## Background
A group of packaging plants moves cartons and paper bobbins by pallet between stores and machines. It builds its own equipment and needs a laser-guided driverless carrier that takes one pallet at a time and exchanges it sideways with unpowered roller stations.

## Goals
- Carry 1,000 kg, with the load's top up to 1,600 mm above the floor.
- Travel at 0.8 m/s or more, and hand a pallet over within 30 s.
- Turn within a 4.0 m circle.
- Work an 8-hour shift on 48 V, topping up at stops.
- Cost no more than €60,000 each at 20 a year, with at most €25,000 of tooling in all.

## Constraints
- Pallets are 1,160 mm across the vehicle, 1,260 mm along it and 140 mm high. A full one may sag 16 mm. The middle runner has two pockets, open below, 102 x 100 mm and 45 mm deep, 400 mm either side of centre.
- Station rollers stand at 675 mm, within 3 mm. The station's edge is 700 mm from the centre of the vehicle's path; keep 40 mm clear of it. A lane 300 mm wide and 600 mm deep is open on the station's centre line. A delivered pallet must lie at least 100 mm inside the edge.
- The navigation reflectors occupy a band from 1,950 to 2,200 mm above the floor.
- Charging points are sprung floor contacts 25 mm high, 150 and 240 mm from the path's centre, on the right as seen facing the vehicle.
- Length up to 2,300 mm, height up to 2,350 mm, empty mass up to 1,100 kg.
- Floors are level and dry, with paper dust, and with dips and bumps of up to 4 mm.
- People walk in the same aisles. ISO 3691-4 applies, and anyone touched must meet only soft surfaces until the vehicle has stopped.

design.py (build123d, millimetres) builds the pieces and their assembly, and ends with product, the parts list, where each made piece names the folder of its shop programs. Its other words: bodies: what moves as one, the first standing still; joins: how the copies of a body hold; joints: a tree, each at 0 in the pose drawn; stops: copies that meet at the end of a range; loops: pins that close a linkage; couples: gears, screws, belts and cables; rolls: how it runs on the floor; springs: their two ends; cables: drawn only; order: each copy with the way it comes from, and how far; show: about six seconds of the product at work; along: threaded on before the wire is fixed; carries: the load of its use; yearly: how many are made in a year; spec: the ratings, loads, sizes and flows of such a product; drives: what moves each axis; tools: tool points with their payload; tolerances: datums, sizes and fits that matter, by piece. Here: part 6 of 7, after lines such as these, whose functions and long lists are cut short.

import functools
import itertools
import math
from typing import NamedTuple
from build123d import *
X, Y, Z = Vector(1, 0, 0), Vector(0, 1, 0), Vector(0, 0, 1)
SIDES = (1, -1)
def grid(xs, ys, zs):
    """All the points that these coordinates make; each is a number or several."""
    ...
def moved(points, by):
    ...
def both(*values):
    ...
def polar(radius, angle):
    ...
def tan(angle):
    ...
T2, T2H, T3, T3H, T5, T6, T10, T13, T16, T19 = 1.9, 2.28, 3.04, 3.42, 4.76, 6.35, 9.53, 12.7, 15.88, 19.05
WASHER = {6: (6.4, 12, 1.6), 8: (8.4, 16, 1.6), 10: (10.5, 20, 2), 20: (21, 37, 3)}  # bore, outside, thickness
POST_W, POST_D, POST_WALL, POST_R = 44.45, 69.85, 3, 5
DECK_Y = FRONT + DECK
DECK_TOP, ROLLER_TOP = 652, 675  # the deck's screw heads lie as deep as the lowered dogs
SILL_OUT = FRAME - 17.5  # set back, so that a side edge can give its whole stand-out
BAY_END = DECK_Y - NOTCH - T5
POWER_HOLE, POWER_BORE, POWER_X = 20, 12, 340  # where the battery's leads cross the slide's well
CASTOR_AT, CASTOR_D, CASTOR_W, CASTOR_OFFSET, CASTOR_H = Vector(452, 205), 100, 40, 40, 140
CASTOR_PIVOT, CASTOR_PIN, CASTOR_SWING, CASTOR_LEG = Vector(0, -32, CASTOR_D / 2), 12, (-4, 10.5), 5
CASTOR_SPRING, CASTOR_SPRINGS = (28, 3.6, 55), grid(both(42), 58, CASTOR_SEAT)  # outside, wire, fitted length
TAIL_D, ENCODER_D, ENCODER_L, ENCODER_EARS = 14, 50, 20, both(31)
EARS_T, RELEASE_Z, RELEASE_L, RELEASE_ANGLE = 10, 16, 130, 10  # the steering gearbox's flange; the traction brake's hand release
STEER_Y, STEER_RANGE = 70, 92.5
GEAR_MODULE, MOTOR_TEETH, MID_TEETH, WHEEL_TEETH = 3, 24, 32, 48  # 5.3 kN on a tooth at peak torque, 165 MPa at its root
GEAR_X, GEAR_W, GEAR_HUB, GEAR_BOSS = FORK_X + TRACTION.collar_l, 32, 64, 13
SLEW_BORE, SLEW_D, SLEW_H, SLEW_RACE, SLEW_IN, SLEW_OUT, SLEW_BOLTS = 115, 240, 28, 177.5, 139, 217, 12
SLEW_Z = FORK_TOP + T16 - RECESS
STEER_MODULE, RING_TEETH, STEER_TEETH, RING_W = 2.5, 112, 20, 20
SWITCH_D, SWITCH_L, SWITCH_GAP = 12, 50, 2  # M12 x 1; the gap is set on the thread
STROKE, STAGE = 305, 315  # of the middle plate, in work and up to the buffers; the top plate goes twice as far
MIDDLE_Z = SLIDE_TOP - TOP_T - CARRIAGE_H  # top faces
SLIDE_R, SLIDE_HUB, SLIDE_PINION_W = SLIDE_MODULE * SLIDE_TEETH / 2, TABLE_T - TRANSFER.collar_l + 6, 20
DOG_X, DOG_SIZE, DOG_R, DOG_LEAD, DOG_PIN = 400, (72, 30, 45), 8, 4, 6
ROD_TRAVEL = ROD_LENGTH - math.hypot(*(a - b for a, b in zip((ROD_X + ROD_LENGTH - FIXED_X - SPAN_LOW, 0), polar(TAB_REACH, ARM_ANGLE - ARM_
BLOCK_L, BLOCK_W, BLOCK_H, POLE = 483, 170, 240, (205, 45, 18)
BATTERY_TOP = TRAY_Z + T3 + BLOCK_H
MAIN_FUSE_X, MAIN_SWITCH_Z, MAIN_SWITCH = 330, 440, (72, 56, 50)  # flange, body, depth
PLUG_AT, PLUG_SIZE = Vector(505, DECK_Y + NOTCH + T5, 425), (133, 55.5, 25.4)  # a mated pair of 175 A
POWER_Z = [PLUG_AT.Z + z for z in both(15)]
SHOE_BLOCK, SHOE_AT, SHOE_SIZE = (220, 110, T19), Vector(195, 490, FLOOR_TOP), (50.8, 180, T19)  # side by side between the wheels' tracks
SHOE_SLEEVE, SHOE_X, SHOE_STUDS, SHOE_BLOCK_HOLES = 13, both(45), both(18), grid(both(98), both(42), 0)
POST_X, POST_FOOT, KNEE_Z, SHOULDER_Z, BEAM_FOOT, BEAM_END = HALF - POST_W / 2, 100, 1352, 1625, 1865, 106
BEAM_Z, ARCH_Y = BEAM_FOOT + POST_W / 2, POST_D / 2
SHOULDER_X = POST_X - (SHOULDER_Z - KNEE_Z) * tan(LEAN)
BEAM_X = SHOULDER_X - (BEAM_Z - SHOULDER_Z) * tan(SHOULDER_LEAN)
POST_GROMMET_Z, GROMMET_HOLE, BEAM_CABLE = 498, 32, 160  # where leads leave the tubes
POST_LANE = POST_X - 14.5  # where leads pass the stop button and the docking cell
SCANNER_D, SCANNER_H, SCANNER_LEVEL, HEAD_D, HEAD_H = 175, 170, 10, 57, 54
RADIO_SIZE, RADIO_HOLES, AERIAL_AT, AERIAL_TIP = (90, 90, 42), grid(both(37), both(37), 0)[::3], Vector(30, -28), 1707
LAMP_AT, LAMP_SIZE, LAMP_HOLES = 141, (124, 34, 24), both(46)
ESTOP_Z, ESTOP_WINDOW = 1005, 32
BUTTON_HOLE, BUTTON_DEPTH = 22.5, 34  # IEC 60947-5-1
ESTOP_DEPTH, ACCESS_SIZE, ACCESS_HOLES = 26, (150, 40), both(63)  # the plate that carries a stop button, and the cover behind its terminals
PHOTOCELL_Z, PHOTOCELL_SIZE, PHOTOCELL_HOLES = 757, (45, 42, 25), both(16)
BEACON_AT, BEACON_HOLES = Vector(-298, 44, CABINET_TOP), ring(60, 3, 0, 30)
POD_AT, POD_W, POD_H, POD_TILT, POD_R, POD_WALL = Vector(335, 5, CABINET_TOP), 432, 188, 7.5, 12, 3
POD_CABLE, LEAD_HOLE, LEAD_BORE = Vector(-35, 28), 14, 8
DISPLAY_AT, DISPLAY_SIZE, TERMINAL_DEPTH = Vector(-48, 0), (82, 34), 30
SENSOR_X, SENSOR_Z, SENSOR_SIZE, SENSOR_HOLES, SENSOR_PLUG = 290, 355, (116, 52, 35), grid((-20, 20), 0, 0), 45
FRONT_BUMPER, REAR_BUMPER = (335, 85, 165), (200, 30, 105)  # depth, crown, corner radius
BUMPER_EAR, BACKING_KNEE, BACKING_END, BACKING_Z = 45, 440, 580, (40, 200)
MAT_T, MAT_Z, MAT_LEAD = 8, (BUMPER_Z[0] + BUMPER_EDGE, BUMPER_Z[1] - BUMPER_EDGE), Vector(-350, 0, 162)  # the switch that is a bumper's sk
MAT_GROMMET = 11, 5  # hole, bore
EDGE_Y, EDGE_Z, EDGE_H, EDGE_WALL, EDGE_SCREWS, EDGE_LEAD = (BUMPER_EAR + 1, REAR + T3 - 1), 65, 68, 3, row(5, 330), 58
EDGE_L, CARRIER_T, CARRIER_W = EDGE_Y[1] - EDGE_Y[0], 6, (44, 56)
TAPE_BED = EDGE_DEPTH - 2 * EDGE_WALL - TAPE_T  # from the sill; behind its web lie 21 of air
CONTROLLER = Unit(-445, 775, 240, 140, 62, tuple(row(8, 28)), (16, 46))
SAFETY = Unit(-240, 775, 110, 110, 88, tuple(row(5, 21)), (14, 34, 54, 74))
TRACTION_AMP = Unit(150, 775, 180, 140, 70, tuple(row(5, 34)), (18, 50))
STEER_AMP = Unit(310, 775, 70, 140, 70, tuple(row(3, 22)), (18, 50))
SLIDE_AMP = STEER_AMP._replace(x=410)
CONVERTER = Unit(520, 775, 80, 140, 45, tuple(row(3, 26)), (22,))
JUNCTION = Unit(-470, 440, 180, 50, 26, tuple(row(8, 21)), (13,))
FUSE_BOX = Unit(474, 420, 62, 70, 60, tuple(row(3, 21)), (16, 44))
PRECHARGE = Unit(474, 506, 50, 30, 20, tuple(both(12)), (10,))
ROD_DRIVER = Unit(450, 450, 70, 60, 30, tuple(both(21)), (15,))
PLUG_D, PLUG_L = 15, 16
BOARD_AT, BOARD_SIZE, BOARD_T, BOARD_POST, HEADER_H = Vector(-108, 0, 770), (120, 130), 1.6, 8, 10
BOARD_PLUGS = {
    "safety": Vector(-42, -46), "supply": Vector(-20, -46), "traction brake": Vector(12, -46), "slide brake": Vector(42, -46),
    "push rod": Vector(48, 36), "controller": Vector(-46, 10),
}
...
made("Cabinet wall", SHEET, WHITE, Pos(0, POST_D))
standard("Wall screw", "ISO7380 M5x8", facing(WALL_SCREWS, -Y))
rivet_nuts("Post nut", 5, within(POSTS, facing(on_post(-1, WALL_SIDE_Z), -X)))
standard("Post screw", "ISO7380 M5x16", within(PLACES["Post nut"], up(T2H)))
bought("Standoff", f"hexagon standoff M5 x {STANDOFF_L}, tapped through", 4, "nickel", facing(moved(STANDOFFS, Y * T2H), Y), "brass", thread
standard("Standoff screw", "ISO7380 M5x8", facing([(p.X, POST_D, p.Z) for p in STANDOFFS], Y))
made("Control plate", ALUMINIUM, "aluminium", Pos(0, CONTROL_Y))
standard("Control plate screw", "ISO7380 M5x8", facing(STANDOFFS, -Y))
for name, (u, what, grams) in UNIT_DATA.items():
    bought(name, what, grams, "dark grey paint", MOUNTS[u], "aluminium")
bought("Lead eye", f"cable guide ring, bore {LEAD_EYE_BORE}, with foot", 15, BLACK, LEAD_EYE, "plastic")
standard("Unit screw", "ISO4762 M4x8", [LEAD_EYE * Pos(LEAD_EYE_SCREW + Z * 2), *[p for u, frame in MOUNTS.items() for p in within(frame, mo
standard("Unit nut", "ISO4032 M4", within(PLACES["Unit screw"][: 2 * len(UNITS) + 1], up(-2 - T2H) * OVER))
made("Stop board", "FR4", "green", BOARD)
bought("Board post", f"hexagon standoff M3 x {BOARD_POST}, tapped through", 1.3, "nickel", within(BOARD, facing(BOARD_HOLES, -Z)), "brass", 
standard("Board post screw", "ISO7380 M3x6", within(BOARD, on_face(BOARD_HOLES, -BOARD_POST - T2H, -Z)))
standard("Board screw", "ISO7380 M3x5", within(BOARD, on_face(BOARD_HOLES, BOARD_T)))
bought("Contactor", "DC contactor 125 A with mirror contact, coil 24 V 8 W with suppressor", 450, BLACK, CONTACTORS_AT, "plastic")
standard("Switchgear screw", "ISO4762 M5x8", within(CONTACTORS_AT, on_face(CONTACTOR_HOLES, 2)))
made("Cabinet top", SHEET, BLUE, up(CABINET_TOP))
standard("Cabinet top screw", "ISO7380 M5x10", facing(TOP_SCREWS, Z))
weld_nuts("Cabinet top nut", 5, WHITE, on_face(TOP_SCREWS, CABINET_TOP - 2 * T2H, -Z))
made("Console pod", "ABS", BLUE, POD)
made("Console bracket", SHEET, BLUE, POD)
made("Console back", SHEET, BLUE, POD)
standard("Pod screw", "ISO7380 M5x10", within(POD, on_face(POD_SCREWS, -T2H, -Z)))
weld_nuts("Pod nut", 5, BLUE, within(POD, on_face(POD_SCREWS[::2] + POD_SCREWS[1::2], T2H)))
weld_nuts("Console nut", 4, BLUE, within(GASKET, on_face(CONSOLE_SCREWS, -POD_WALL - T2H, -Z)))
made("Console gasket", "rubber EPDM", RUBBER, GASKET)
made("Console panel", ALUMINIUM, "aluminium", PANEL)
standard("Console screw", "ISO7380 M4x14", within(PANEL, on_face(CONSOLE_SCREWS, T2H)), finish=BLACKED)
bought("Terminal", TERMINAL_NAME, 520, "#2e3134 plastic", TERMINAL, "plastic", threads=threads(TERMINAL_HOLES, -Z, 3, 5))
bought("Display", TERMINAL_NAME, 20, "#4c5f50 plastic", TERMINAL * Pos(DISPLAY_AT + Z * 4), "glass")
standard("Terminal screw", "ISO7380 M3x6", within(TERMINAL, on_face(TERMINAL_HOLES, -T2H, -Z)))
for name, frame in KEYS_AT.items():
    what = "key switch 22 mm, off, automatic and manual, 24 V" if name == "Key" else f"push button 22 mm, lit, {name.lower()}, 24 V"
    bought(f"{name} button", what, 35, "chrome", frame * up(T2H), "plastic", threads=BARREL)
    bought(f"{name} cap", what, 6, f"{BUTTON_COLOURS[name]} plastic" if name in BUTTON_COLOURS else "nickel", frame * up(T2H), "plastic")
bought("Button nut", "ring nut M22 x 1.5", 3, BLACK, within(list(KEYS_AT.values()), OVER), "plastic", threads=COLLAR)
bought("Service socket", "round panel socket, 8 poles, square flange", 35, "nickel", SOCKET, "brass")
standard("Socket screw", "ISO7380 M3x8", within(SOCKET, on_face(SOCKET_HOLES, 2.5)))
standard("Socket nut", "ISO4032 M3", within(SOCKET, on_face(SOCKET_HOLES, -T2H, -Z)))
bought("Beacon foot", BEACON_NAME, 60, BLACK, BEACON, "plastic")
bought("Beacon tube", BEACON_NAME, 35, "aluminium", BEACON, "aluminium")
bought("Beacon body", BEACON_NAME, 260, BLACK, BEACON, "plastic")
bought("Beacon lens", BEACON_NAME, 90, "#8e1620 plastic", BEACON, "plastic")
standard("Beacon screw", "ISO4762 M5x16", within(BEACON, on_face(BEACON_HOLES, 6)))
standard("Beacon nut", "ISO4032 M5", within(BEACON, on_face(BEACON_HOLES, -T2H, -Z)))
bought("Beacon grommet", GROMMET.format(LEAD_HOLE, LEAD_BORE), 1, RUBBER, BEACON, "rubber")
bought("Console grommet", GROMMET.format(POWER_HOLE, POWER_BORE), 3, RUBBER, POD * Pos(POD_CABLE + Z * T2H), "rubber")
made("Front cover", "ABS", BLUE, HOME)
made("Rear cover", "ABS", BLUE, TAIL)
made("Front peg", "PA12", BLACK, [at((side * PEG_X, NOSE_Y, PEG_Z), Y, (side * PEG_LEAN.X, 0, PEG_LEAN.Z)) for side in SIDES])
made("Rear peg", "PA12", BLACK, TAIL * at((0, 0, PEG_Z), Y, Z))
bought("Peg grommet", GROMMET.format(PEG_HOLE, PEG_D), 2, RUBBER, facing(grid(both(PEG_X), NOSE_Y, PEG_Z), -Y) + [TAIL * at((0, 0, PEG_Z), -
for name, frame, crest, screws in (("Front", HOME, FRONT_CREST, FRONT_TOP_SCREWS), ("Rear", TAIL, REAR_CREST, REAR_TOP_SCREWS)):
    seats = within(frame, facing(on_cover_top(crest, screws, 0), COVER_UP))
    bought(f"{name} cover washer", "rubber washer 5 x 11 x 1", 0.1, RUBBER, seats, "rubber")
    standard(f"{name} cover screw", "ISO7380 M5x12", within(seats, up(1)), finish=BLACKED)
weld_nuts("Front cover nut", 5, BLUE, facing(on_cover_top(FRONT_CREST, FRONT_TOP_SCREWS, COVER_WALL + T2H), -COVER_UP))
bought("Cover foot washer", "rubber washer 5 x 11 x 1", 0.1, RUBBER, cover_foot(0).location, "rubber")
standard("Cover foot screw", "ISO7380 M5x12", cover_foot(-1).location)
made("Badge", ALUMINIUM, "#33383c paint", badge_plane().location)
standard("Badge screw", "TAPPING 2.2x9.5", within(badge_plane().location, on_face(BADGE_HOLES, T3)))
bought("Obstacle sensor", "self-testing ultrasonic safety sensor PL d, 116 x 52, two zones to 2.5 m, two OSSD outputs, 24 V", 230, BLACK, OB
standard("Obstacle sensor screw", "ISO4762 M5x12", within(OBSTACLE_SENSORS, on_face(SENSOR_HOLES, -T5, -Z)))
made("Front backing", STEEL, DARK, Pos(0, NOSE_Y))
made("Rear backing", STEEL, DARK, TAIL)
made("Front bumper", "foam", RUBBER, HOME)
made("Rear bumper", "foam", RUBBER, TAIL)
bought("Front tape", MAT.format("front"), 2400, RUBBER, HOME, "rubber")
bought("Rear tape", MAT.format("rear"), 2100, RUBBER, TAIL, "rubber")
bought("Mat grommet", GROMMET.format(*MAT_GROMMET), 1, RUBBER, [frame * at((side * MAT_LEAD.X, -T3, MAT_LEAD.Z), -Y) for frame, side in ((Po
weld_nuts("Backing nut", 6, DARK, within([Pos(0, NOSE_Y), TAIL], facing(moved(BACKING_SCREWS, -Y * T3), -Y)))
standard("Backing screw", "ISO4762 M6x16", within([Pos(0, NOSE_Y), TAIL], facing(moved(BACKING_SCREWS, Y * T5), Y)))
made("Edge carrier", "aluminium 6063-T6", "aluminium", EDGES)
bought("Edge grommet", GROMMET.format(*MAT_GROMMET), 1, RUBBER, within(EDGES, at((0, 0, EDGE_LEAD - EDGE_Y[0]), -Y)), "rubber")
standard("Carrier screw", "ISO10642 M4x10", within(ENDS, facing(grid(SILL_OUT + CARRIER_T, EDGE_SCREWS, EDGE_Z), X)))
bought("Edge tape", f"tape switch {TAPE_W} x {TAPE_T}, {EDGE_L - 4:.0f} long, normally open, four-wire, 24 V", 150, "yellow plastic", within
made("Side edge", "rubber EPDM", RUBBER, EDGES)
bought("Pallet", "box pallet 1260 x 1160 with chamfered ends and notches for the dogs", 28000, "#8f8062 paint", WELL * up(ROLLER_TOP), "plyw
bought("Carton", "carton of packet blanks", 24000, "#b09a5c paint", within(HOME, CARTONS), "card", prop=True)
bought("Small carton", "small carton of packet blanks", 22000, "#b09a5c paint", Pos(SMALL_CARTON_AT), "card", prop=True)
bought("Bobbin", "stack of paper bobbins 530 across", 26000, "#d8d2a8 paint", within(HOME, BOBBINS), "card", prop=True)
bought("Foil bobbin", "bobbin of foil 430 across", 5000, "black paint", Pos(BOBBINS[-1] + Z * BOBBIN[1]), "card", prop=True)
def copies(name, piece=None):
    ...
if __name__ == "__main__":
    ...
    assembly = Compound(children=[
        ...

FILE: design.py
        *copies("Rear backing", make_rear_backing()),  # Rear backing
        *copies("Front bumper", make_front_bumper()),  # Front bumper
        *copies("Rear bumper", make_rear_bumper()),  # Rear bumper
        *copies("Front tape", make_switch_mat(FRONT_BUMPER, BUMPER_EAR)),  # Front tape
        *copies("Rear tape", make_switch_mat(REAR_BUMPER, -T3)),  # Rear tape
        *copies("Mat grommet", make_grommet(*MAT_GROMMET, T3)),  # Mat grommet
        *copies("Backing nut", make_weld_nut(6)),  # Backing nut
        *copies("Backing screw"),  # Backing screw
        *copies("Edge carrier", make_edge_carrier()),  # Edge carrier
        *copies("Edge grommet", make_grommet(*MAT_GROMMET, CARRIER_T)),  # Edge grommet
        *copies("Carrier screw"),  # Carrier screw
        *copies("Edge tape", make_tape_switch(EDGE_L - 4)),  # Edge tape
        *copies("Side edge", make_side_edge()),  # Side edge
        *copies("Pallet", make_pallet()),  # Pallet
        *copies("Carton", make_carton(CARTON)),  # Carton
        *copies("Small carton", make_carton(SMALL_CARTON)),  # Small carton
        *copies("Bobbin", make_bobbin(*BOBBIN)),  # Bobbin
        *copies("Foil bobbin", make_bobbin(*BOBBIN_DISC)),  # Foil bobbin
    ])

# ---------------------------------------------------------------- what moves, and what is joined


def named(*names):
    """Copies by name: all of a piece, or "Rail 1-2" for its first two."""
    found = []
    for name in names:
        piece, _, numbers = name.rpartition(" ") if name not in PLACES else (name, "", f"1-{len(PLACES[name])}")
        first, _, last = numbers.partition("-")
        found += [f"{piece}-{k}" for k in range(int(first), int(last or first) + 1)]
    return found


def joined(how, *pairs):
    """Each pair shares out the copies of the more numerous piece among those of the other."""
    joins = []
    for a, b in ((named(a), named(b)) for a, b in pairs):
        n = max(len(a), len(b))
        joins += [[a[k * len(a) // n], b[k * len(b) // n], how] for k in range(n)]
    return joins


def spinning(name):
    return [f"{name} {part}" for part in ("rotor", "brake disc", "encoder hub") if f"{name} {part}" in PLACES]


def standing(name):
    return [f"{name} {part}" for part in ("gearbox", "gearbox washer", "gearbox screw", "stator", "brake", "brake screw", "encoder", "encoder screw") if f"{name} {part}" in PLACES]


LOAD = ("Pallet", "Small carton", "Carton", "Bobbin", "Foil bobbin")
BODIES = {
    "chassis": named("Floor plate"),
    "right wheel": named("Rear wheel 1", "Rear tread 1"),
    "left wheel": named("Rear wheel 2", "Rear tread 2"),
    **{f"castor fork {k}": named(f"Castor fork {k}", f"Castor spring {2 * k - 1}-{2 * k}") for k in (1, 2)},
    **{f"castor {part} {k}": named(f"Castor {part} {k}") for part in ("arm", "wheel") for k in (1, 2)},
    "fork": named(
        "Turning plate", "Motor cheek", "Open cheek", "Fork tie", "Bearing outer ring", "Bearing housing", "Housing screw", "Shaft seal", "Gear stub", "Stub screw", "Stub inner ring", "Pinion washer 2", "Pinion screw 2",
        "Case gasket", "Gear case", "Case screw", "Grease nipple", "Speed sensor", "Speed sensor nut", "Slewing outer ring", "Ring gear", "Ring gear screw", "Stop post 1", "Stop post screw 1", *standing("Traction"),
    ),
    "drive wheel": named("Drive axle", "Drive wheel", "Drive tread", "Wheel key", "Gear key", "Wheel sleeve", "Gear sleeve", "Bearing inner ring", "Wheel gear", "End washer 2", "End screw 2"),
    "middle gear": named("Middle gear", "Stub outer ring"),
    "brake lever": named("Brake lever"),
    "traction output": named("Traction output", "Motor gear", "End washer 1", "End screw 1"),
    "steering output": named("Steering output", "Steering pinion", "Pinion set screw 1", "Pinion washer 1", "Pinion screw 1"),
    "transfer output": named("Transfer output", "Slide pinion", "Pinion set screw 2"),
    **{f"{name.lower()} rotor": named(*spinning(name)) for name in MOTORS},
    "feedback": named("Angle encoder shaft", "Feedback pinion", "Feedback set screw"),
    "outer scissor": named("Outer arm", "Outer hub", "Pivot bush", "Cross bush", "Pivot shaft 2", "Pivot washer 3-4", "Pivot circlip 3-4"),
    "inner scissor": named("Inner arm", "Inner hub", "Rod tab 2", "Collar bush", "Cross shim", "Shoulder screw", "Shoulder nut", "Pivot shaft 4", "Pivot washer 7-8", "Pivot circlip 7-8"),
    "upper sliders": named("Pivot slider 1-2"),
    "lower sliders": named("Pivot slider 3-4"),
    "push rod case": named("Push rod case", "Clevis pin 1", "Clevis circlip 1"),
    "push rod": named("Push rod", "Clevis pin 2", "Clevis circlip 2"),
    "table": named(
        "Table", "Lift cradle", "Cradle screw", "Cradle nut", "Pivot shaft 3", "Pivot washer 5-6", "Pivot circlip 5-6", "Rail 1-2", "Rail screw 1-28", "Rack 1", "Lower rack screw",
        "Rail pin 1-4", "Slide switch", "Slide switch nut", *standing("Transfer"),
    ),
    "middle": named(
        "Middle plate", "Carriage 1-4", "Lower carriage screw", "Rail 3-4", "Rail screw 29-56", "Drive rack", "Drive rack screw", "Drive rack pin", "Idler pin",
        "Rail pin 5-8", "Stop block 1-2", "Stop block screw 1-4", "Buffer", "Flag", "Flag screw",
    ),
    "idler": named("Idler", "Idler bush"),
    "top": named("Top plate", "Carriage 5-8", "Upper carriage screw", "Rack 2", "Upper rack screw", "Stop block 3", "Stop block screw 5-6", "Dog", "Dog pin", "Dog screw", "Skirt", "Skirt screw"),
    **{f"roller {k + 1}": [copy] for k, copy in enumerate(named("Roller"))},
    **{f"tray roller {k + 1}": [copy] for k, copy in enumerate(named("Tray roller"))},
    "scanner head": named("Scanner head"),
    "load": named(*LOAD),
}

JOINS = [
    *joined(
        "weld",
        ("Floor plate", "Sill"), ("Sill", "Side frame"), ("Sill", "Battery rail"), ("Sill", "Middle bulkhead"), ("Side frame 1", "Middle bulkhead"), ("Side frame 2", "Middle bulkhead"),
        ("Middle bulkhead 1", "Lift bearer"), ("Middle bulkhead 2", "Lift bearer"), ("Side frame", "Cross plate"), ("Side frame", "Rear bulkhead"), ("Side frame", "Wing"),
        ("Cross plate", "Wheel seat"), ("Rear bulkhead", "Wheel seat"), ("Wheel top", "Wheel cheek"), ("Sill 1", "Battery rail 2"), ("Sill 2", "Battery rail 1"),
        ("Sill", "Wing"), ("Sill", "Cross plate"), ("Sill", "Rear bulkhead"), ("Nose plate", "Cover bracket"), ("Right web", "Castor shelf 1"), ("Left web", "Castor shelf 2"), ("Side frame", "Castor shelf"), ("Side frame 1", "Switch tray"),
        ("Right web", "Tow eye 1"), ("Left web", "Tow eye 3"), ("Rear bulkhead", "Tow eye 2"), ("Rear bulkhead", "Tow eye 4"),
        *[(web, other) for web, wing in (("Right web", "Wing 1"), ("Left web", "Wing 2")) for other in (wing, "Floor plate", "Nose plate", "Middle bulkhead 2")],
        *[(cheek, other) for cheek in ("Motor cheek", "Open cheek") for other in ("Turning plate", "Fork tie")],
        ("Lift base", "Anchor tube"), ("Anchor tube", "Rod tab 1"), ("Inner hub 2", "Rod tab 2"),
        *[(f"{frame} arm {k}", f"{frame} hub") for frame in ("Outer", "Inner") for k in (1, 2)],
        ("Guide", "Guide tab"), ("Battery tray", "Tray lug"), ("Battery tray", "Tray skid"), ("Battery tray", "Tray handle"), ("Tray lug", "Hold down rod"),
        ("Side frame", "Track nut"), ("Wing", "Arch nut"), ("Front backing", "Backing nut 1-8"), ("Rear backing", "Backing nut 9-16"), ("Cabinet wall", "Cabinet top nut"),
        ("Cabinet top", "Front cover nut"), ("Console bracket", "Console nut"), ("Console bracket", "Pod nut 1-2"), ("Console back", "Pod nut 3-4"),
        ("Post", "Lean"), ("Lean", "Shoulder"), ("Shoulder", "Beam"), ("Beam", "Scanner seat"), ("Post", "Arch foot"), ("Post", "Cell seat"), ("Crown face 1", "Beam"), ("Crown face 2", "Beam"), ("Crown face", "Crown top"),
    ),
    *joined(
        "press",
        ("Drive axle", "Bearing inner ring"), ("Middle gear", "Stub outer ring"), ("Outer hub", "Pivot bush"), ("Inner hub", "Collar bush"), ("Outer arm", "Cross bush"), ("Idler", "Idler bush"),
        ("Middle plate", "Idler pin"), ("Top plate", "Dog pin"), ("Table", "Rail pin 1-4"), ("Middle plate", "Rail pin 5-8"), ("Middle plate", "Drive rack pin"), ("Bearing housing 1", "Shaft seal"),
    ),
    *joined("press", ("Beacon foot", "Beacon tube"), ("Beacon tube", "Beacon body"), ("Beacon body", "Beacon lens")),  # sold clamped and bayonet-locked
    *joined("crimp", ("Guide", "Facing nut"), ("Battery rail", "Tray nut"), ("Battery rail", "Rail nut 1-12"), ("Battery rail", "Rail nut 13-14"), ("Battery rail", "Rail nut 15-16"), ("Post", "Post nut")),
    *joined("snap", ("Pivot shaft", "Pivot circlip"), ("Clevis pin", "Clevis circlip")),
    *joined(
        "glue",
        ("Front cover", "Front peg"), ("Rear cover", "Rear peg"), ("Front backing", "Front bumper"), ("Rear backing", "Rear bumper"),
        ("Front bumper", "Front tape"), ("Rear bumper", "Rear tape"), ("Side edge", "Edge tape"), ("Battery tray", "Tray pad"),
    ),
    *joined(
        "rests",
        ("Pallet", "Carton 1-2"), ("Pallet", "Carton 5-6"), ("Carton 1-2", "Carton 3-4"), ("Carton 5-6", "Carton 7-8"), ("Pallet", "Small carton"), ("Pallet", "Bobbin 1"), ("Bobbin 1-3", "Bobbin 2-4"), ("Bobbin 4", "Foil bobbin"),
    ),
]


def joint(name, kind, on, moves, frame, **more):
    """A hinge about, or a slide along, the z axis of frame."""
    plane = Plane(frame)
    return {"name": name, "type": kind, "on": on, "moves": moves, "at": tuple(plane.origin), "axis": tuple(plane.z_dir), **more}


def loop(between, frame):
    return {"between": between, "at": tuple(frame.position), "axis": (0, 1, 0)}


ACROSS, LOWERED = at((0, DECK_Y, MIDDLE_Z), X), {"lift": -ROD_TRAVEL}
HAND_OVER = 2 * (STROKE + DOG_X)  # in two pushes; the pallet then stands 175 clear of the side edge

JOINTS = [
    joint("steering", "hinge", "chassis", "fork", STEER * up(SLEW_Z + SLEW_H / 2), range=[-STEER_RANGE, STEER_RANGE]),
    joint("traction", "hinge", "fork", "drive wheel", AXLE),
    joint("middle gear", "hinge", "fork", "middle gear", STUB * up(GEAR_X + GEAR_W / 2)),
    *[joint(f"{side} wheel", "hinge", "chassis", f"{side} wheel", at(frame.position, X)) for side, frame in zip(("right", "left"), REAR_AXLES)],
    *[joint(f"castor fork {k + 1}", "hinge", "chassis", f"castor fork {k + 1}", frame * up(CASTOR_H - 10)) for k, frame in enumerate(CASTORS)],
    *[joint(f"castor arm {k + 1}", "hinge", f"castor fork {k + 1}", f"castor arm {k + 1}", frame * at(CASTOR_PIVOT, X), range=CASTOR_SWING) for k, frame in enumerate(CASTORS)],
    *[joint(f"castor wheel {k + 1}", "hinge", f"castor arm {k + 1}", f"castor wheel {k + 1}", frame) for k, frame in enumerate(CASTOR_WHEELS)],
    joint("brake release", "hinge", "fork", "brake lever", BRAKES["Traction"] * at(Z * RELEASE_Z, -X), range=[0, RELEASE_ANGLE], holds_by="hand"),
    *[joint(f"{name.lower()} {part}", "hinge", on, f"{name.lower()} {part}", MOTORS[name][1]) for name, on in zip(MOTORS, ("fork", "chassis", "table")) for part in ("output", "rotor")],
    joint("feedback", "hinge", "chassis", "feedback", FEEDBACK),
    joint("outer scissor", "hinge", "chassis", "outer scissor", PIVOTS[0]),
    joint("inner scissor", "hinge", "outer scissor", "inner scissor", OUTER),
    joint("table", "hinge", "inner scissor", "table", PIVOTS[2]),
    joint("upper sliders", "slide", "table", "upper sliders", at(PIVOTS[1].position, X)),
    joint("lower sliders", "slide", "chassis", "lower sliders", at(PIVOTS[3].position, X)),
    joint("push rod case", "hinge", "chassis", "push rod case", at(ROD_REAR, Y)),
    joint("lift", "slide", "push rod case", "push rod", ROD, range=[-ROD_TRAVEL, 0]),  # the rod's stroke, which lowers the dogs by LIFT
    joint("transfer", "slide", "table", "middle", ACROSS, range=[-STAGE, STAGE], after=LOWERED),
    joint("idler", "hinge", "middle", "idler", IDLER),
    joint("top", "slide", "middle", "top", ACROSS),
    *[joint(f"roller {k + 1}", "hinge", "chassis", f"roller {k + 1}", frame) for k, frame in enumerate(ROLLERS)],
    *[joint(f"tray roller {k + 1}", "hinge", "chassis", f"tray roller {k + 1}", frame) for k, frame in enumerate(TRAY_ROLLERS)],
    joint("scanner head", "hinge", "chassis", "scanner head", SCANNER * up(SCANNER_H)),
    joint("pallet", "slide", "chassis", "load", at((0, DECK_Y, ROLLER_TOP), X), range=[-HAND_OVER, HAND_OVER], after=LOWERED, comes_out=True, lifts_off=True),
]
LOOPS = [
    loop(["lower sliders", "inner scissor"], PIVOTS[3]),
    loop(["upper sliders", "outer scissor"], PIVOTS[1]),
    loop(["push rod", "inner scissor"], Pos(ROD_TIP)),
]
STEER_RATIO, RACK_FEED = RING_TEETH / STEER_TEETH, math.radians(SLIDE_R)  # turns of a pinion to one of the fork; mm of a rack to a degree
COUPLES = [
    {"follows": "middle gear", "drive": "traction", "ratio": -WHEEL_TEETH / MID_TEETH, "between": ["Middle gear-1", "Wheel gear-1"]},
    {"follows": "traction output", "drive": "middle gear", "ratio": -MID_TEETH / MOTOR_TEETH, "between": ["Motor gear-1", "Middle gear-1"]},
    {"follows": "steering output", "drive": "steering", "ratio": STEER_RATIO, "between": ["Steering pinion-1", "Ring gear-1"]},
    {"follows": "feedback", "drive": "steering", "ratio": -STEER_RATIO, "between": ["Feedback pinion-1", "Ring gear-1"]},
    {"follows": "transfer output", "drive": "transfer", "ratio": 1 / RACK_FEED, "between": ["Slide pinion-1", "Drive rack-1"]},
    {"follows": "idler", "drive": "transfer", "ratio": 1 / RACK_FEED, "between": ["Idler-1", "Rack-1"]},
    {"follows": "top", "drive": "idler", "ratio": RACK_FEED, "between": ["Rack-2", "Idler-1"]},
    *[{"follows": f"{name.lower()} rotor", "drive": f"{name.lower()} output", "ratio": m.ratio, "between": [f"{name} rotor-1", f"{name} output-1"], "unit": True} for name, (m, *_) in MOTORS.items()],
]
STOPS = [
    *[{"joint": "transfer", "at": side * STAGE, "between": ["Stop block-3", buffer]} for side, buffer in zip(SIDES, named("Buffer"))],
    *[{"joint": f"castor arm {k}", "at": end, "between": [f"Castor arm-{k}", f"Castor fork-{k}"]} for k in (1, 2) for end in CASTOR_SWING],
]
SPRINGS = [
    {"copy": copy, "from": [f"castor arm {k // 2 + 1}", tuple(frame.position)], "to": [f"castor fork {k // 2 + 1}", tuple(frame.position + Z * CASTOR_SPRING[2])]}
    for k, (copy, frame) in enumerate(zip(named("Castor spring"), PLACES["Castor spring"]))
]
WHEELS = [["traction", "Drive tread-1"], ["right wheel", "Rear tread-1"], ["left wheel", "Rear tread-2"], *[[f"castor wheel {k}", f"Castor wheel-{k}"] for k in (1, 2)]]
DRIVES = [
    {"joint": "traction", "by": ["Traction stator-1", "Traction rotor-1"], "rated": 167, "peak": 380, "speed": 450, "brake": True},
    {"joint": "steering", "by": ["Steering stator-1", "Steering rotor-1"], "rated": 280, "peak": 560, "speed": 60},
    {"joint": "lift", "by": ["Push rod case-1", "Push rod-1"], "rated": 6000, "peak": 6000, "speed": 5, "brake": True},  # it holds by its self-locking screw
    {"joint": "transfer", "by": ["Transfer stator-1", "Transfer rotor-1"], "rated": 2200, "peak": 4400, "speed": 125, "brake": True},
    {"joint": "scanner head", "by": ["Scanner-1", "Scanner head-1"], "rated": 0.05, "peak": 0.1, "speed": 2160},
]


# ---------------------------------------------------------------- cables
# 48 V: four 12 V blocks of 150 Ah in series -> 125 A fuse on the battery -> plug -> main switch -> two main contactors in series -> traction amplifier
#   (50 A, 100 A peak), all on 25 mm2. The first contactor closes half a second before the second, across which a resistor charges the amplifiers.
#   Steering and transfer amplifier (12 A, 25 A peak) each have a 25 A fuse in the fuse box and a lead of 4 mm2. The third contactor joins the charging shoes.
# 24 V, 12 A: main switch -> 16 A fuse -> converter, which the key switches on -> stop board -> safety controller, and the controller, which feeds scanner,
#   radio, terminal, lamps, beacon and sensors.
# Traction, steering and transfer motor (1500, 400, 400 W): each on its own amplifier, with its encoder; a CAN bus joins the amplifiers to the controller.
# Push rod: stop board -> rod driver, which ramps it and holds it to 4 A, starting or stalled. The 24 V rail so carries 8.5 A at most, and the safety contacts 5.8.
# The safety controller watches both stop buttons on two channels, and both mats and both side edges as four-wire loops, for a press or a broken lead.
#   It drops both main contactors (0.35 A each) and the amplifiers' enable, and takes the 24 V from the stop board's brakes (1 A and 0.8 A) and rod driver (4 A).
#   Each of these three is fed through blocking diodes, so a brake's current dies in its own clamp.
#   It resets when the blue button is let go, and only if the mirror contacts show both contactors open.
#   It has the wheel's speed from its own two-channel sensor in the gear case, and trips if the motor's encoder disagrees. It reads the steering angle first-hand,
#   checks it against the straight switch, and passes it on to the steering amplifier. Both obstacle sensors test themselves and report on two channels.
# With the key at manual and a button held, it lets the vehicle creep at 0.1 m/s away from a pressed mat or edge, or lifts the brake for towing; the stop buttons stay in force.
#   With a flat battery, 24 V at the service socket does the same. Nothing can leave the brake lifted.
# It allows 1 m/s only forward, steered under 2 degrees, and while both obstacle sensors are clear for 1.5 m; else 0.3 m/s. From there the laden vehicle stops in 58:
#   5 to close the mat, 21 in the 70 ms until the brake holds, and 32 of braking. The covers lie 97 and 72 behind the bumpers' faces.
# Steered over 15 degrees, it holds the wheel to 0.12 m/s. A flank so runs on sideways by 16 at most; a side edge closes within 2, and gives 18 more before the panel.
# The traction leads are rated for torsion, and hang untied for 900 from the fork through the lead eye to their plugs: full lock twists them 100 degrees a metre.
# The other looms are tied to the walls every 200, the ties and the boots on the poles are left out, and each lead's cores are drawn as one

PLUS, MINUS, TRACTION_LEAD, MOTOR_LEAD, FEED = (9, "red rubber"), (9, RUBBER), (12, "orange rubber"), (8, "orange rubber"), (6, RUBBER)

SIGNAL, TRUNK, STRAND, EARTH = (4.5, "grey rubber"), (7, "grey rubber"), (3, "grey rubber"), (4, RUBBER)
CABLE_BEND = 3.6  # diameters


def laid(body, corners, d):
    """The points and ways of a cable that is rounded at its corners."""
    ways = [(b - a).normalized() for a, b in itertools.pairwise(corners)]
    marks = [(corners[0], ways[0])]
    for corner, a, b in zip(corners[1:], ways, ways[1:]):
        if reach := round(CABLE_BEND * d * tan(a.get_angle(b) / 2), 2):
            marks += [(corner - a * reach, a), (corner + b * reach, b)]
    return [[body, tuple(point), tuple(way)] for point, way in [*marks, (corners[-1], ways[-1])]]


def wire(kind, start, legs="", end=None, moving=None):
    """From start, a point or several, each leg runs along its axis to its number, or to that of end. moving: a body, and the corners on it that come first."""
    (d, finish), corners = kind, list(start) if isinstance(start, list) else [start]
    for leg in legs.split():
        point, k = list(corners[-1]), "xyz".index(leg[0])
        point[k] = float(leg[1:] or tuple(end)[k])
        corners.append(Vector(point))
    return {"d": d, "finish": finish, "through": (laid(*moving, d) if moving else []) + laid("chassis", corners, d)}


def spot(frame, *point):
    return (frame * Pos(*point)).position


def socket(u, column, tier=0):
    return spot(MOUNTS[u], u.plugs[column], -u.h / 2 - PLUG_L, u.rows[tier])


def header(name):
    return spot(BOARD, BOARD_PLUGS[name] + Z * (BOARD_T + HEADER_H))


def tail(name, k):
    return spot(SWITCHES[name][k], 0, 0, SWITCH_L)


def motor_leads(name):
    """Where the leads of motor, brake and encoder begin."""
    m, frame, _ = MOTORS[name]
    return [spot(frame, motor_port(m)[0]), *([spot(BRAKES[name], m.brake_d / 2 + 6, 0, 26), spot(ENCODERS[name], ENCODER_D / 2 + 6, 0, ENCODER_L / 2)] if m.brake_d else [])]


def past_motor(start, side):
    """From the traction motor's tail round its terminal box."""
    level = motor_leads("Traction")[0].Z
    return [start, Vector(start.X, STEER_Y, level), *grid((-160, -90), STEER_Y + 30 * side, level)]


def through_ring(kind, corners, ring_lane, eye_lane, down, legs, end):
    """From corners on the fork up the steering axis and through the lead eye, each in its lane; then over, and down again at down."""
    eye = spot(LEAD_EYE, eye_lane[0], 0, LEAD_EYE_OUT + eye_lane[1])
    bight = [*grid(eye.X, eye.Y, (650, LOOP_TOP)), Vector(*down[0], LOOP_TOP), *[Vector(*p, 610) for p in down]]
    return wire(kind, bight, legs, end, ("fork", [*corners, *grid(ring_lane[0], STEER_Y + ring_lane[1], (corners[-1].Z, SLEW_Z + 8))]))


def off_lift(kind, corners, legs, end, body="table"):
    """Out through the front bulkhead, and down in a bight that takes up the lift."""
    out = Vector(corners[-1].X, BAY_END - 15, corners[-1].Z)
    return wire(kind, Vector(out.X, out.Y - 90, out.Z - 90), legs, end, (body, [*corners, out]))


def under_table(k, x):
    start, level, y = tail("Slide switch", k), 515 if k == 1 else 490, DECK_Y - 45
    turn_in = Vector(x, DECK_Y + 45, level) if k == 1 else Vector(start.X, y, level)
    return [start, Vector(start.X, start.Y, level), turn_in, Vector(x, y, level), Vector(x, y, 320)]


def down_post(side, corners, lane, slot):
    """Inside the arch from the last of corners, in a lane beside the screws and the stop button, and out through the grommet."""
    knees = [Vector(side * x, ARCH_Y + lane, z) for x, z in ((BEAM_X, BEAM_Z), (SHOULDER_X, SHOULDER_Z), (POST_X, KNEE_Z), (POST_LANE, 1250), (POST_LANE, 700), (POST_X, 620)) if z < corners[-1].Z + 1]
    return [*corners, *knees, *grid(side * POST_X, ARCH_Y + 5 * slot, (550, POST_GROMMET_Z)), Vector(side * (POST_X - POST_W), ARCH_Y + 5 * slot, POST_GROMMET_Z)]


def from_lamp(k):
    return down_post(SIDES[k], [LAMPS[k].position, spot(LEANS[k], 0, 0, LAMP_AT), spot(LEANS[k], 0, 17 * SIDES[k], LAMP_AT - 60)], 17, 1)


def from_stop_button(k):
    start = spot(STOP_PLATES[k], -6.4, 4, T2H - ESTOP_DEPTH - 3)
    return down_post(SIDES[k], [start, start - Z * 30, Vector(SIDES[k] * POST_LANE, ARCH_Y - 17, ESTOP_Z - 110)], -17, -1)


def from_photocell(k):
    start = spot(PHOTOCELLS[k], -PHOTOCELL_SIZE[0] / 2, 0, PHOTOCELL_SIZE[2] / 2)
    return down_post(SIDES[k], [start, start - Z * 45], 0, 0)


def pole(battery, side):
    return spot(BATTERIES[battery], side * POLE[0], POLE[1], BLOCK_H + POLE[2])


def stud(frame, size, inset, side):
    return spot(frame, 0, side * (size[1] / 2 - inset), size[2] + 14)


FIRST_IN, FIRST_OUT, SECOND_OUT, SECOND_IN, CHARGE_IN, CHARGE_OUT = (stud(frame, CONTACTOR_SIZE, 14, side) for frame in CONTACTORS_AT for side in (-1, 1))
FUSE_IN, FUSE_OUT = (stud(FUSE, FUSE_SIZE, 16, side) for side in (-1, 1))
SWITCH_IN, SWITCH_OUT = (spot(ISOLATOR, u, 0, -MAIN_SWITCH[2] - 14) for u in both(MAIN_SWITCH[1] / 4))
LEFT_LUG, RIGHT_LUG = Vector(-7, 7), Vector(7, 7)  # where a lead leaves a stud sideways
MAT_LEADS = [spot(frame, side * MAT_LEAD.X, bumper_front(shape, MAT_T, MAT_LEAD.X), MAT_LEAD.Z) for frame, side, shape in ((HOME, 1, FRONT_BUMPER), (TAIL, -1, REAR_BUMPER))]
COILS = [spot(frame, CONTACTOR_SIZE[0] / 2, 0, 30) for frame in CONTACTORS_AT]
PLUG_POLES = [spot(PLUG, u, PLUG_AT.Z - z, PLUG_SIZE[2] / 2) for u in both(PLUG_SIZE[0] / 2) for z in POWER_Z]  # battery's side, then vehicle's
SHOES = moved(grid(SHOE_X, -SHOE_STUDS[0], T19 + WASHER[8][2] + 8), SHOE_AT)
SCANNER_PORT, RADIO_PORT = spot(SCANNER, -SCANNER_D / 2, 0, 14), spot(RADIO, -RADIO_SIZE[0] / 2 - PLUG_L, 0, -RADIO_SIZE[2] / 2)
TRACTION_LEADS, TRANSFER_LEADS = motor_leads("Traction"), motor_leads("Transfer")
SPEED_LEAD = [start := tail("Speed sensor", 0), start - Y * 25, *grid((start.X, 13), start.Y - 25, TRACTION_LEADS[0].Z)]  # up before the fork, and in through the tie
CONSOLE_LEADS = [(frame.position, BUTTON_DEPTH - T2H) for frame in KEYS_AT.values()] + [(SOCKET.position, 20)]
FACE = CONSOLE.z_dir
FROM_CONSOLE = [[POD_AT + POD_CABLE + Vector(*polar(3, a), z) for z in (42, 0)] for a in (0, 120, 240)]

CABLES = [
    # Battery and 48 V
    *[wire(MINUS, pole(a, u), f"z{BATTERY_TOP + 55:.0f} {axis} z", pole(b, v)) for a, u, axis, b, v in ((3, 1, "x", 2, -1), (2, 1, "y", 1, -1), (1, 1, "x", 0, -1))],
    wire(PLUS, [pole(3, -1), *[Vector(p.X, p.Y, 470) for p in (pole(3, -1), FUSE_IN)], FUSE_IN]),
    wire(PLUS, [FUSE_OUT, FUSE_OUT + Z * 40, Vector(612, 1080, POWER_Z[0])], "y x", PLUG_POLES[0]),
    wire(MINUS, pole(0, 1), "z x620 y x", PLUG_POLES[1]),
    wire(PLUS, PLUG_POLES[2], f"x405 y1010 x{POWER_X} y x", SWITCH_IN),
    wire(PLUS, SWITCH_OUT, f"x{POWER_X} y260 z545 y190 x270 y-80 x z y", FIRST_IN + Z * 4.5),
    wire(MINUS, PLUG_POLES[3], f"x405 y1010 x{POWER_X} y340 z550 x y z", socket(TRACTION_AMP, 3, 1)),
    wire(PLUS, FIRST_OUT + RIGHT_LUG, "x425 z x", SECOND_IN + RIGHT_LUG),
    wire(PLUS, SECOND_OUT + LEFT_LUG, "x340 z620 x z", socket(TRACTION_AMP, 4, 1)),
    wire(STRAND, socket(PRECHARGE, 1), "z462 y-20 z x y", SECOND_IN),
    wire(STRAND, socket(PRECHARGE, 0), "z462 y-30 z x y", SECOND_OUT),
    wire(PLUS, FIRST_IN - Z * 4.5, "y-45 z y", CHARGE_OUT),
    wire(PLUS, SHOES[0], "z160 x450 y-45 x z y", CHARGE_IN),
    wire(MINUS, SHOES[1], "z120 x230 z550 x y z", socket(TRACTION_AMP, 1, 1)),
    *[wire(PLUS, [p + RIGHT_LUG, Vector(end.X, end.Y, p.Z), end]) for p, end in ((SECOND_OUT, socket(FUSE_BOX, 0, 1)), (CHARGE_OUT, socket(FUSE_BOX, 1, 1)))],
    wire(MOTOR_LEAD, socket(TRACTION_AMP, 4), "z650 y-40 x z240 y z", socket(FUSE_BOX, 0)),
    wire(MOTOR_LEAD, socket(FUSE_BOX, 2, 1), "z335 y-40 z600 x y z", socket(SLIDE_AMP, 1)),
    wire(MOTOR_LEAD, socket(FUSE_BOX, 1), "z255 y-55 z585 x y z", socket(STEER_AMP, 0)),
    wire(FEED, socket(FUSE_BOX, 2), "z305 y-55 z640 y z", socket(CONVERTER, 0)),
    # Motors, brakes and encoders
    through_ring(TRACTION_LEAD, TRACTION_LEADS[:1], (0, 0), (6, 0), [(62, -40), tuple(socket(TRACTION_AMP, 2, 1))[:2]], "z", socket(TRACTION_AMP, 2, 1)),
    through_ring(SIGNAL, past_motor(TRACTION_LEADS[1], -1), (-13, -13), (-10, 5), [(-50, -10), (header("traction brake").X, -10)], "z y", header("traction brake")),
    through_ring(SIGNAL, past_motor(TRACTION_LEADS[2], 1), (-13, 13), (-10, -5), [(35, -25), tuple(socket(TRACTION_AMP, 0, 1))[:2]], "z", socket(TRACTION_AMP, 0, 1)),
    wire(MOTOR_LEAD, motor_leads("Steering")[0], "x z650 y z", socket(STEER_AMP, 0, 1)),
    wire(SIGNAL, socket(SAFETY, 3, 3), "z655 x250 y-55 x y z", socket(STEER_AMP, 1, 1)),
    off_lift(MOTOR_LEAD, TRANSFER_LEADS[:1], "z225 y410 x300 y z310 x z", socket(SLIDE_AMP, 2, 1)),
    off_lift(SIGNAL, [TRANSFER_LEADS[1], TRANSFER_LEADS[1] - Y * 15, TRANSFER_LEADS[1] + Vector(-20, -55, 0)], "z175 y400 z550 y0 z x y", header("slide brake")),
    off_lift(SIGNAL, [TRANSFER_LEADS[2], TRANSFER_LEADS[2] - Y * 15, TRANSFER_LEADS[2] + Vector(20, -70, 15)], "z175 x160 z540 y x z", socket(SLIDE_AMP, 1, 1)),
    off_lift(FEED, [spot(ROD, 46, -33, 45)], "z195 y510 z360 x y z", socket(ROD_DRIVER, 1), "push rod case"),
    wire(FEED, socket(ROD_DRIVER, 0), "z375 y560 z550 x140 y0 x z y", header("push rod")),
    # 24 V, bus and stop circuit
    wire(FEED, socket(CONVERTER, 2), "z630 y-20 x z y", header("supply")),
    wire(TRUNK, header("controller"), "y-45 z640 x y z", socket(CONTROLLER, 7, 1)),
    wire(FEED, header("safety"), "y-10 z660 x y z", socket(SAFETY, 3)),
    wire(SIGNAL, socket(SAFETY, 2), "z670 y0 x y z", socket(CONTROLLER, 4)),
    wire(SIGNAL, socket(SAFETY, 3, 2), "z625 x y z", socket(TRACTION_AMP, 2)),
    wire(SIGNAL, socket(CONTROLLER, 7), "z650 y0 x-270 y x z", socket(TRACTION_AMP, 0)),
    wire(SIGNAL, socket(TRACTION_AMP, 1), "z660 x160 y-20 x y z", socket(STEER_AMP, 1)),
    wire(SIGNAL, socket(STEER_AMP, 2, 1), "z665 x z", socket(SLIDE_AMP, 0, 1)),
    wire(SIGNAL, COILS[0], "x432 z630 y-15 x y z", socket(SAFETY, 2, 1)),
    wire(SIGNAL, COILS[1], "x432 y-15 z640 x y z", socket(SAFETY, 3, 1)),
    wire(SIGNAL, COILS[2], "x432 y-25 x335 z610 x y z", socket(CONTROLLER, 6)),
    through_ring(SIGNAL, SPEED_LEAD, (13, -13), (6, 12), [(-70, -25), tuple(socket(SAFETY, 4, 2))[:2]], "z", socket(SAFETY, 4, 2)),
    wire(SIGNAL, spot(FEEDBACK, 0, 0, 48 + PLUG_L), "z620 y-70 x y z", socket(SAFETY, 4, 3)),
    wire(SIGNAL, tail("Straight switch", 0), "z556 x-60 y20 x y z", socket(SAFETY, 2, 3)),
    wire(SIGNAL, from_stop_button(0), "x520 z630 y-10 x y z", socket(SAFETY, 4)),
    wire(SIGNAL, from_stop_button(1), "x-550 z650 y-10 x y z", socket(SAFETY, 0)),
    wire(SIGNAL, Vector(SILL_OUT + TAPE_BED, EDGE_LEAD, EDGE_Z), "x440 y-20 z570 x y z", socket(SAFETY, 4, 1)),
    wire(SIGNAL, Vector(-SILL_OUT - TAPE_BED, EDGE_LEAD, EDGE_Z), "x-580 y0 z665 x y z", socket(SAFETY, 1)),
    wire(SIGNAL, MAT_LEADS[0], "y-165 z620 x y z", socket(SAFETY, 0, 2)),
    wire(SIGNAL, MAT_LEADS[1], "y1510 z500 y940 z120 x-240 y660 z550 y x z", socket(SAFETY, 0, 1)),
    wire(SIGNAL, spot(OBSTACLE_SENSORS[0], SENSOR_PLUG, 0, -PLUG_L), "y-120 z480 y-160 z520 x z670 y z", socket(SAFETY, 1, 2)),
    wire(SIGNAL, spot(OBSTACLE_SENSORS[1], SENSOR_PLUG, 0, -PLUG_L), "y-120 z480 y-160 z650 x-300 y x z", socket(SAFETY, 1, 1)),
    wire(STRAND, FROM_CONSOLE[1], "z865 y-55 x z670 y z", socket(SAFETY, 2, 2)),
    wire(STRAND, FROM_CONSOLE[0], "z865 y-10 x z660 y z", socket(CONVERTER, 1)),
    # Sensors, lamps and console
    wire(SIGNAL, down_post(-1, [SCANNER_PORT, SCANNER_PORT - X * 25, Vector(-200, ARCH_Y + 24, BEAM_Z)], 24, 2), "x-500 y0 x y z", socket(CONTROLLER, 0)),
    wire(SIGNAL, down_post(-1, [RADIO_PORT, *grid(-BEAM_CABLE, ARCH_Y, (RADIO_PORT.Z, BEAM_Z)), Vector(-240, ARCH_Y - 24, BEAM_Z)], -24, -2), "x-550 y-30 x-590 z540 x y z", socket(CONTROLLER, 0, 1)),
    wire(EARTH, [*grid(20 - BEAM_CABLE, ARCH_Y, (BEAM_FOOT, BEAM_FOOT - 16)), spot(RADIO, AERIAL_AT - X * 11 - Z * (RADIO_SIZE[2] + 28))]),  # the aerial's earth lead
    wire(SIGNAL, from_lamp(1), "x z610 y0 z650 y z", socket(CONTROLLER, 1)),
    wire(SIGNAL, from_photocell(1), "x-550 z670 y-30 x y z", socket(CONTROLLER, 1, 1)),
    wire(SIGNAL, from_lamp(0), "x510 z620 y-10 x y z", socket(CONTROLLER, 5)),
    wire(SIGNAL, from_photocell(0), "x550 z620 y-30 x y z", socket(CONTROLLER, 4, 1)),
    wire(SIGNAL, tail("Steering limit switch", 0), "z590 x y0 z630 y z", socket(CONTROLLER, 3)),
    wire(SIGNAL, tail("Steering limit switch", 1), "z620 x-390 y z660 x z", socket(CONTROLLER, 3, 1)),
    wire(SIGNAL, [BEACON_AT + Z * 112, BEACON_AT - Z * 10], "z640 y x z", socket(CONTROLLER, 6, 1)),
    wire(SIGNAL, FROM_CONSOLE[2], "z860 y-40 x z670 y z", socket(CONTROLLER, 5, 1)),
    wire(TRUNK, socket(JUNCTION, 0), "z370 y420 z550 x-320 y x z", socket(CONTROLLER, 2)),
    off_lift(SIGNAL, under_table(0, -70), "z210 y z360 x z", socket(JUNCTION, 5)),
    off_lift(SIGNAL, under_table(1, -55), "z210 x y z", socket(JUNCTION, 4)),
    off_lift(SIGNAL, under_table(2, 70), "z210 y610 x0 y570 x y z", socket(JUNCTION, 3)),
    wire(SIGNAL, tail("Lift switch", 0), "y610 z370 y x z", socket(JUNCTION, 6)),
    wire(SIGNAL, tail("Lift switch", 1), "y620 z380 y x z", socket(JUNCTION, 7)),
    wire(SIGNAL, tail("Pallet switch", 0), "z585 y940 z120 x y z", socket(JUNCTION, 1)),
    wire(SIGNAL, tail("Pallet switch", 1), "z530 y x y630 z380 y z", socket(JUNCTION, 2)),
    *[
        wire(STRAND, [point - FACE * deep, point - FACE * (50 + 6 * k), *[spot(TERMINAL, 100 - 12 * k, 0, z) for z in (-50 - 6 * k - T2H, -TERMINAL_DEPTH)]])
        for k, (point, deep) in enumerate(CONSOLE_LEADS)
    ],
]


# ---------------------------------------------------------------- order of assembly


def put(way, travel, *names):
    """One step for each name; its copies come from way."""
    return [{"put": [name] if name[0] == "@" else named(*name.split(" + ")), "from": tuple(way), "travel": travel} for name in names]


def first(name):
    return [{"put": [name] if name[0] == "@" else named(*name.split(" + "))}]

def fit(*names, travel=None, back=False, then=None):
    """Screws, nuts, bushes and the like come along their own axes; then is the move that brings them there."""
    steps = []
    for name in names:
        ways = {}
        for copy in named(*name.split(" + ")):
            piece, number = copy.rsplit("-", 1)
            way = Plane(PLACES[piece][int(number) - 1]).z_dir * (-1 if back else 1)
            ways.setdefault(tuple(round(v, 6) + 0 for v in way), []).append(copy)
        shank = PIECES[piece]["bought"].split("x")[-1] if travel is None else 0
        for way, batch in ways.items():
            length = travel or float(shank) + 15
            steps.append({"put": batch, "path": [tuple(Vector(way) * length), tuple(then)]} if then else {"put": batch, "from": way, "travel": length})
    return steps


def group(name, *steps):
    return [{"group": name, "steps": list(itertools.chain(*steps))}]


def gear_motor(name):
    """It comes as one unit; brake and encoder go on its rear shaft."""
    steps = first(" + ".join(f"{name} {part}" for part in ("gearbox", "output", "stator", "rotor")))
    if name in BRAKES:
        way = Plane(BRAKES[name]).z_dir
        steps += put(way, 80, f"{name} brake + {name} brake disc" + " + Brake lever" * (name == "Traction")) + fit(f"{name} brake screw") + put(way, 40, f"{name} encoder + {name} encoder hub") + fit(f"{name} encoder screw")
    return steps


def nutted(way, travel, piece, *nuts):
    """A piece that gets its weld nuts on the bench."""
    return group(piece.lower(), first(piece), fit(*nuts, travel=12)) + put(way, travel, f"@{piece.lower()}")


def in_place(how, *names):
    return [{"put": named(name), "in_place": how} for name in names]


CHASSIS_STEPS = [
    *first("Floor plate"), *put(Z, 100, "Sill"), *put(Z, 700, "Middle bulkhead", "Cross plate", "Battery rail", "Lift bearer"), *fit("Tray nut", "Rail nut", travel=25), *put(-Y, 900, "Right web", "Left web"),
    *nutted(Z, 600, "Wing 1", "Arch nut 1-4"), *nutted(Z, 600, "Wing 2", "Arch nut 5-8"), *put(-Y, 50, "Nose plate"), *put(Z, 500, "Cover bracket", "Castor shelf"),
    *put(Y, 250, "Wheel seat"), *group("side frame 1", first("Side frame 1"), fit("Track nut 1-4", travel=12), put(-X, 30, "Switch tray")), *put(X, 150, "@side frame 1"), *nutted(-X, 150, "Side frame 2", "Track nut 5-8"), *put(Y, 80, "Rear bulkhead"), *put(Z, 500, "Tow eye"),
    *[step for k, two in ((1, "1-2"), (2, "3-4")) for step in (
        *group(
            f"rear wheel {k}", first(f"Wheel top {k}"), put(-Z, 40, f"Wheel cheek {two}"), put(-Z, 200, f"Rear wheel {k} + Rear tread {k} + Rear wheel bearings {k}"),
            fit(f"Rear axle {k}", travel=100, back=True), put(Z, 40, f"Keeper {k}"), fit(f"Keeper screw {two}"),
        ),
        *put(-Z, 250, f"@rear wheel {k}"),
    )],
    *fit("Bracket washer", travel=220), *fit("Bracket screw", travel=220),
    *put(-Z, 140, "Castor plate + Castor fork + Castor arm + Castor spring + Castor wheel"), *fit("Castor screw", travel=130),
    *fit("Tray roller + Tray roller stud", travel=25, then=Z * 100), *fit("Tray stop screw 3-4"), *fit("Power grommet", travel=15),
    *put(Z, 60, "Shoe block", "Shoe block washer"), *fit("Shoe block screw"), *fit("Shoe block nut", travel=15),
    *put(-Z, 40, "Charging shoe"), *put(Z, 30, "Shoe sleeve", "Shoe washer"), *fit("Shoe screw"),
    *put(X, 320, "Contactor", "Fuse box", "Precharge resistor"), *fit("Switchgear screw", "Unit screw 16-19", travel=100, then=X * 320),
    *put(-Y, 60, "Junction box", "Rod driver"), *fit("Unit screw 14-15", "Unit screw 20-21", travel=80, then=Z * 300), *put(Y, 60, "Battery plug"), *fit("Plug screw"), *fit("Plug nut", travel=20),
]
DRIVE_STEPS = [
    *group("axle", first("Drive axle"), put(Y, 20, "Wheel key 1"), put(-Y, 20, "Wheel key 2")),
    *group("middle gear", first("Middle gear"), put(-X, 30, "Stub inner ring 1 + Stub outer ring 1"), put(X, 30, "Stub inner ring 2 + Stub outer ring 2")),
    *group("traction motor", gear_motor("Traction")),
    *group("steering motor", gear_motor("Steering"), put(-Z, 50, "Steering pinion", "Pinion washer 1"), fit("Pinion screw 1", "Pinion set screw 1")),
    *group(
        "drive plate", first("Drive plate"), put(Z, 60, "@steering motor"), fit("Steering gearbox screw"), put(Z, 70, "Angle encoder + Angle encoder shaft"), fit("Angle encoder screw"),
        put(-Z, 50, "Feedback pinion"), fit("Feedback set screw"), put(-Z, 50, "Stop post 2-3"), fit("Stop post screw 2-3"), fit("Steering limit switch", "Straight switch", "Steering switch nut", travel=60),
    ),
    *group(
        "drive unit", first("Turning plate"), put(-Z, 50, "Motor cheek", "Open cheek"), put(Y, 50, "Fork tie 1"), put(-Y, 50, "Fork tie 2"),
        put(-X, 280, "@traction motor"), put(X, 90, "Traction gearbox washer"), fit("Traction gearbox screw"), put(-Z, 240, "Drive wheel + Drive tread"), put(-X, 290, "@axle"), put(X, 120, "Wheel sleeve"),
        put(X, 120, "Bearing inner ring 1 + Bearing outer ring 1", "Bearing housing 1"), put(-X, 100, "Bearing inner ring 2 + Bearing outer ring 2", "Bearing housing 2"), fit("Housing screw"),
        put(X, 100, "Gear sleeve", "Shaft seal", "Gear stub"), fit("Stub screw"), put(Y, 20, "Gear key 1"), put(-Y, 20, "Gear key 2"), put(X, 90, "Motor gear", "Wheel gear", "@middle gear", "End washer", "Pinion washer 2"),
        fit("End screw", "Pinion screw 2"), put(X, 110, "Case gasket", "Gear case"), fit("Case screw"), fit("Grease nipple", "Speed sensor", "Speed sensor nut", travel=60),
        put(Z, 60, "Slewing outer ring + Slewing inner ring", "Ring gear"), fit("Ring gear screw"), put(Z, 60, "Steering seat", "Stop post 1"), fit("Stop post screw 1"), put(Z, 80, "@drive plate"), fit("Slewing screw"),
    ),
    *put(-Z, 800, "@drive unit"), *fit("Drive plate screw"),
]
LIFT_STEPS = [
    *group("transfer motor", gear_motor("Transfer"), put(Z, 50, "Slide pinion"), fit("Pinion set screw 2")),
    *group(
        "middle plate", first("Middle plate"), put(-Z, 40, "Drive rack", "Flag"), fit("Drive rack screw", "Flag screw", "Rail pin 5-8"), put(Z, 30, "Rail 3-4"), fit("Rail screw 29-56"),
        put(Z, 30, "Stop block 1-2"), fit("Stop block screw 1-4"), fit("Buffer", travel=25, then=Z * 30),
        group("idler", first("Idler"), fit("Idler bush", travel=30)), put(Z, 60, "@idler"), fit("Idler pin", travel=60),
    ),
    *group("top plate", first("Top plate"), put(-Z, 30, "Rack 2", "Stop block 3"), fit("Upper rack screw", "Stop block screw 5-6", "Dog pin"), put(Z, 40, "Dog"), fit("Dog screw")),
    *group(  # the screws of each second rail are tightened last, while the stage above it is run to and fro
        "slide", first("Table"), fit("Rail pin 1-4"), put(Z, 30, "Rack 1", "Rail 1-2"), fit("Lower rack screw", "Rail screw 1-28"), put(X, 720, "Carriage 1-4"),
        put(-Z, 30, "Lift cradle"), fit("Cradle screw"), fit("Cradle nut", travel=15), put(-Z, 60, "@transfer motor"), fit("Transfer gearbox screw"), put(-Z, 60, "Slide switch"), put(Z, 30, "Slide switch nut"),
        put(Z, 60, "@middle plate"), fit("Lower carriage screw", "Drive rack pin"), put(X, 720, "Carriage 5-8"), put(Z, 60, "@top plate"), fit("Upper carriage screw"),
        put(Y, 30, "Skirt 1"), put(-Y, 30, "Skirt 2"), fit("Skirt screw"),
    ),
    *group("outer scissor", first("Outer hub 1"), put(Z, 60, "Outer hub 2"), fit("Outer arm", travel=40), fit("Pivot bush", "Cross bush", travel=30)),
    *group("inner scissor", first("Inner hub 2"), put(Y, 130, "Rod tab 2"), put(Z, 60, "Inner hub 1"), fit("Inner arm", travel=40)),
    *group("scissors", first("@outer scissor"), put(Plane(INNER_FRAME).x_dir, 700, "@inner scissor"), put(Z, 60, "Cross shim"), fit("Shoulder screw", "Shoulder nut", travel=35), fit("Collar bush", travel=30)),
    *group("anchor", first("Anchor tube"), put(Y, 130, "Rod tab 1")),
    *group(
        "lift", first("Lift base"), put(Z, 90, "@anchor"), put(Z, 140, "@scissors"), put(Z, 60, "Push rod case + Push rod"), fit("Clevis pin", "Clevis circlip", travel=40, then=Z * 400),
        put(Z, 400, "@slide"), fit("Pivot shaft", travel=260), fit("Pivot slider", "Pivot washer", "Pivot circlip", travel=20),
    ),
    *put(Z, 520, "@lift"), *fit("Lift base screw 1-2", then=X * 200), *fit("Lift base screw 3-4", then=-X * 200), *fit("Lift switch", "Lift switch nut", travel=60),
    *put(X, 90, "Main switch + Main switch knob"), *fit("Main switch screw"),
]
DECK_STEPS = [
    *[step for k, way, rollers in ((1, Y, "1-9"), (2, -Y, "10-18")) for step in (
        *group(f"guide {k}", first(f"Guide {k}"), put(way, 30, f"Guide tab {4 * k - 3}-{4 * k}"), put(-way, 30, f"Facing nut {5 * k - 4}-{5 * k}", f"Facing {k}"), fit(f"Facing screw {5 * k - 4}-{5 * k}")),
        *group(
            f"track {k}", first(f"Roller track {k}"), put(Z, 70, f"Roller {rollers} + Roller axle {rollers}"), fit(f"Roller screw {18 * k - 17}-{18 * k}"),
            put(Z, 120, f"@guide {k}"), fit(f"Guide screw {4 * k - 3}-{4 * k}"), fit(f"Guide nut {4 * k - 3}-{4 * k}", travel=90),
        ),
        *put(Z, 160, f"@track {k}"),
        *group(f"deck cover {k}", first(f"Deck cover {k}"), put(-Z, 60, f"Pallet switch {k}"), fit(f"Pallet switch nut {2 * k - 1}-{2 * k}", travel=60)),
        *put(Z, 120, f"@deck cover {k}"),
    )],
    *put(Z, 120, "Track washer"), *fit("Track screw", "Deck screw"),
]
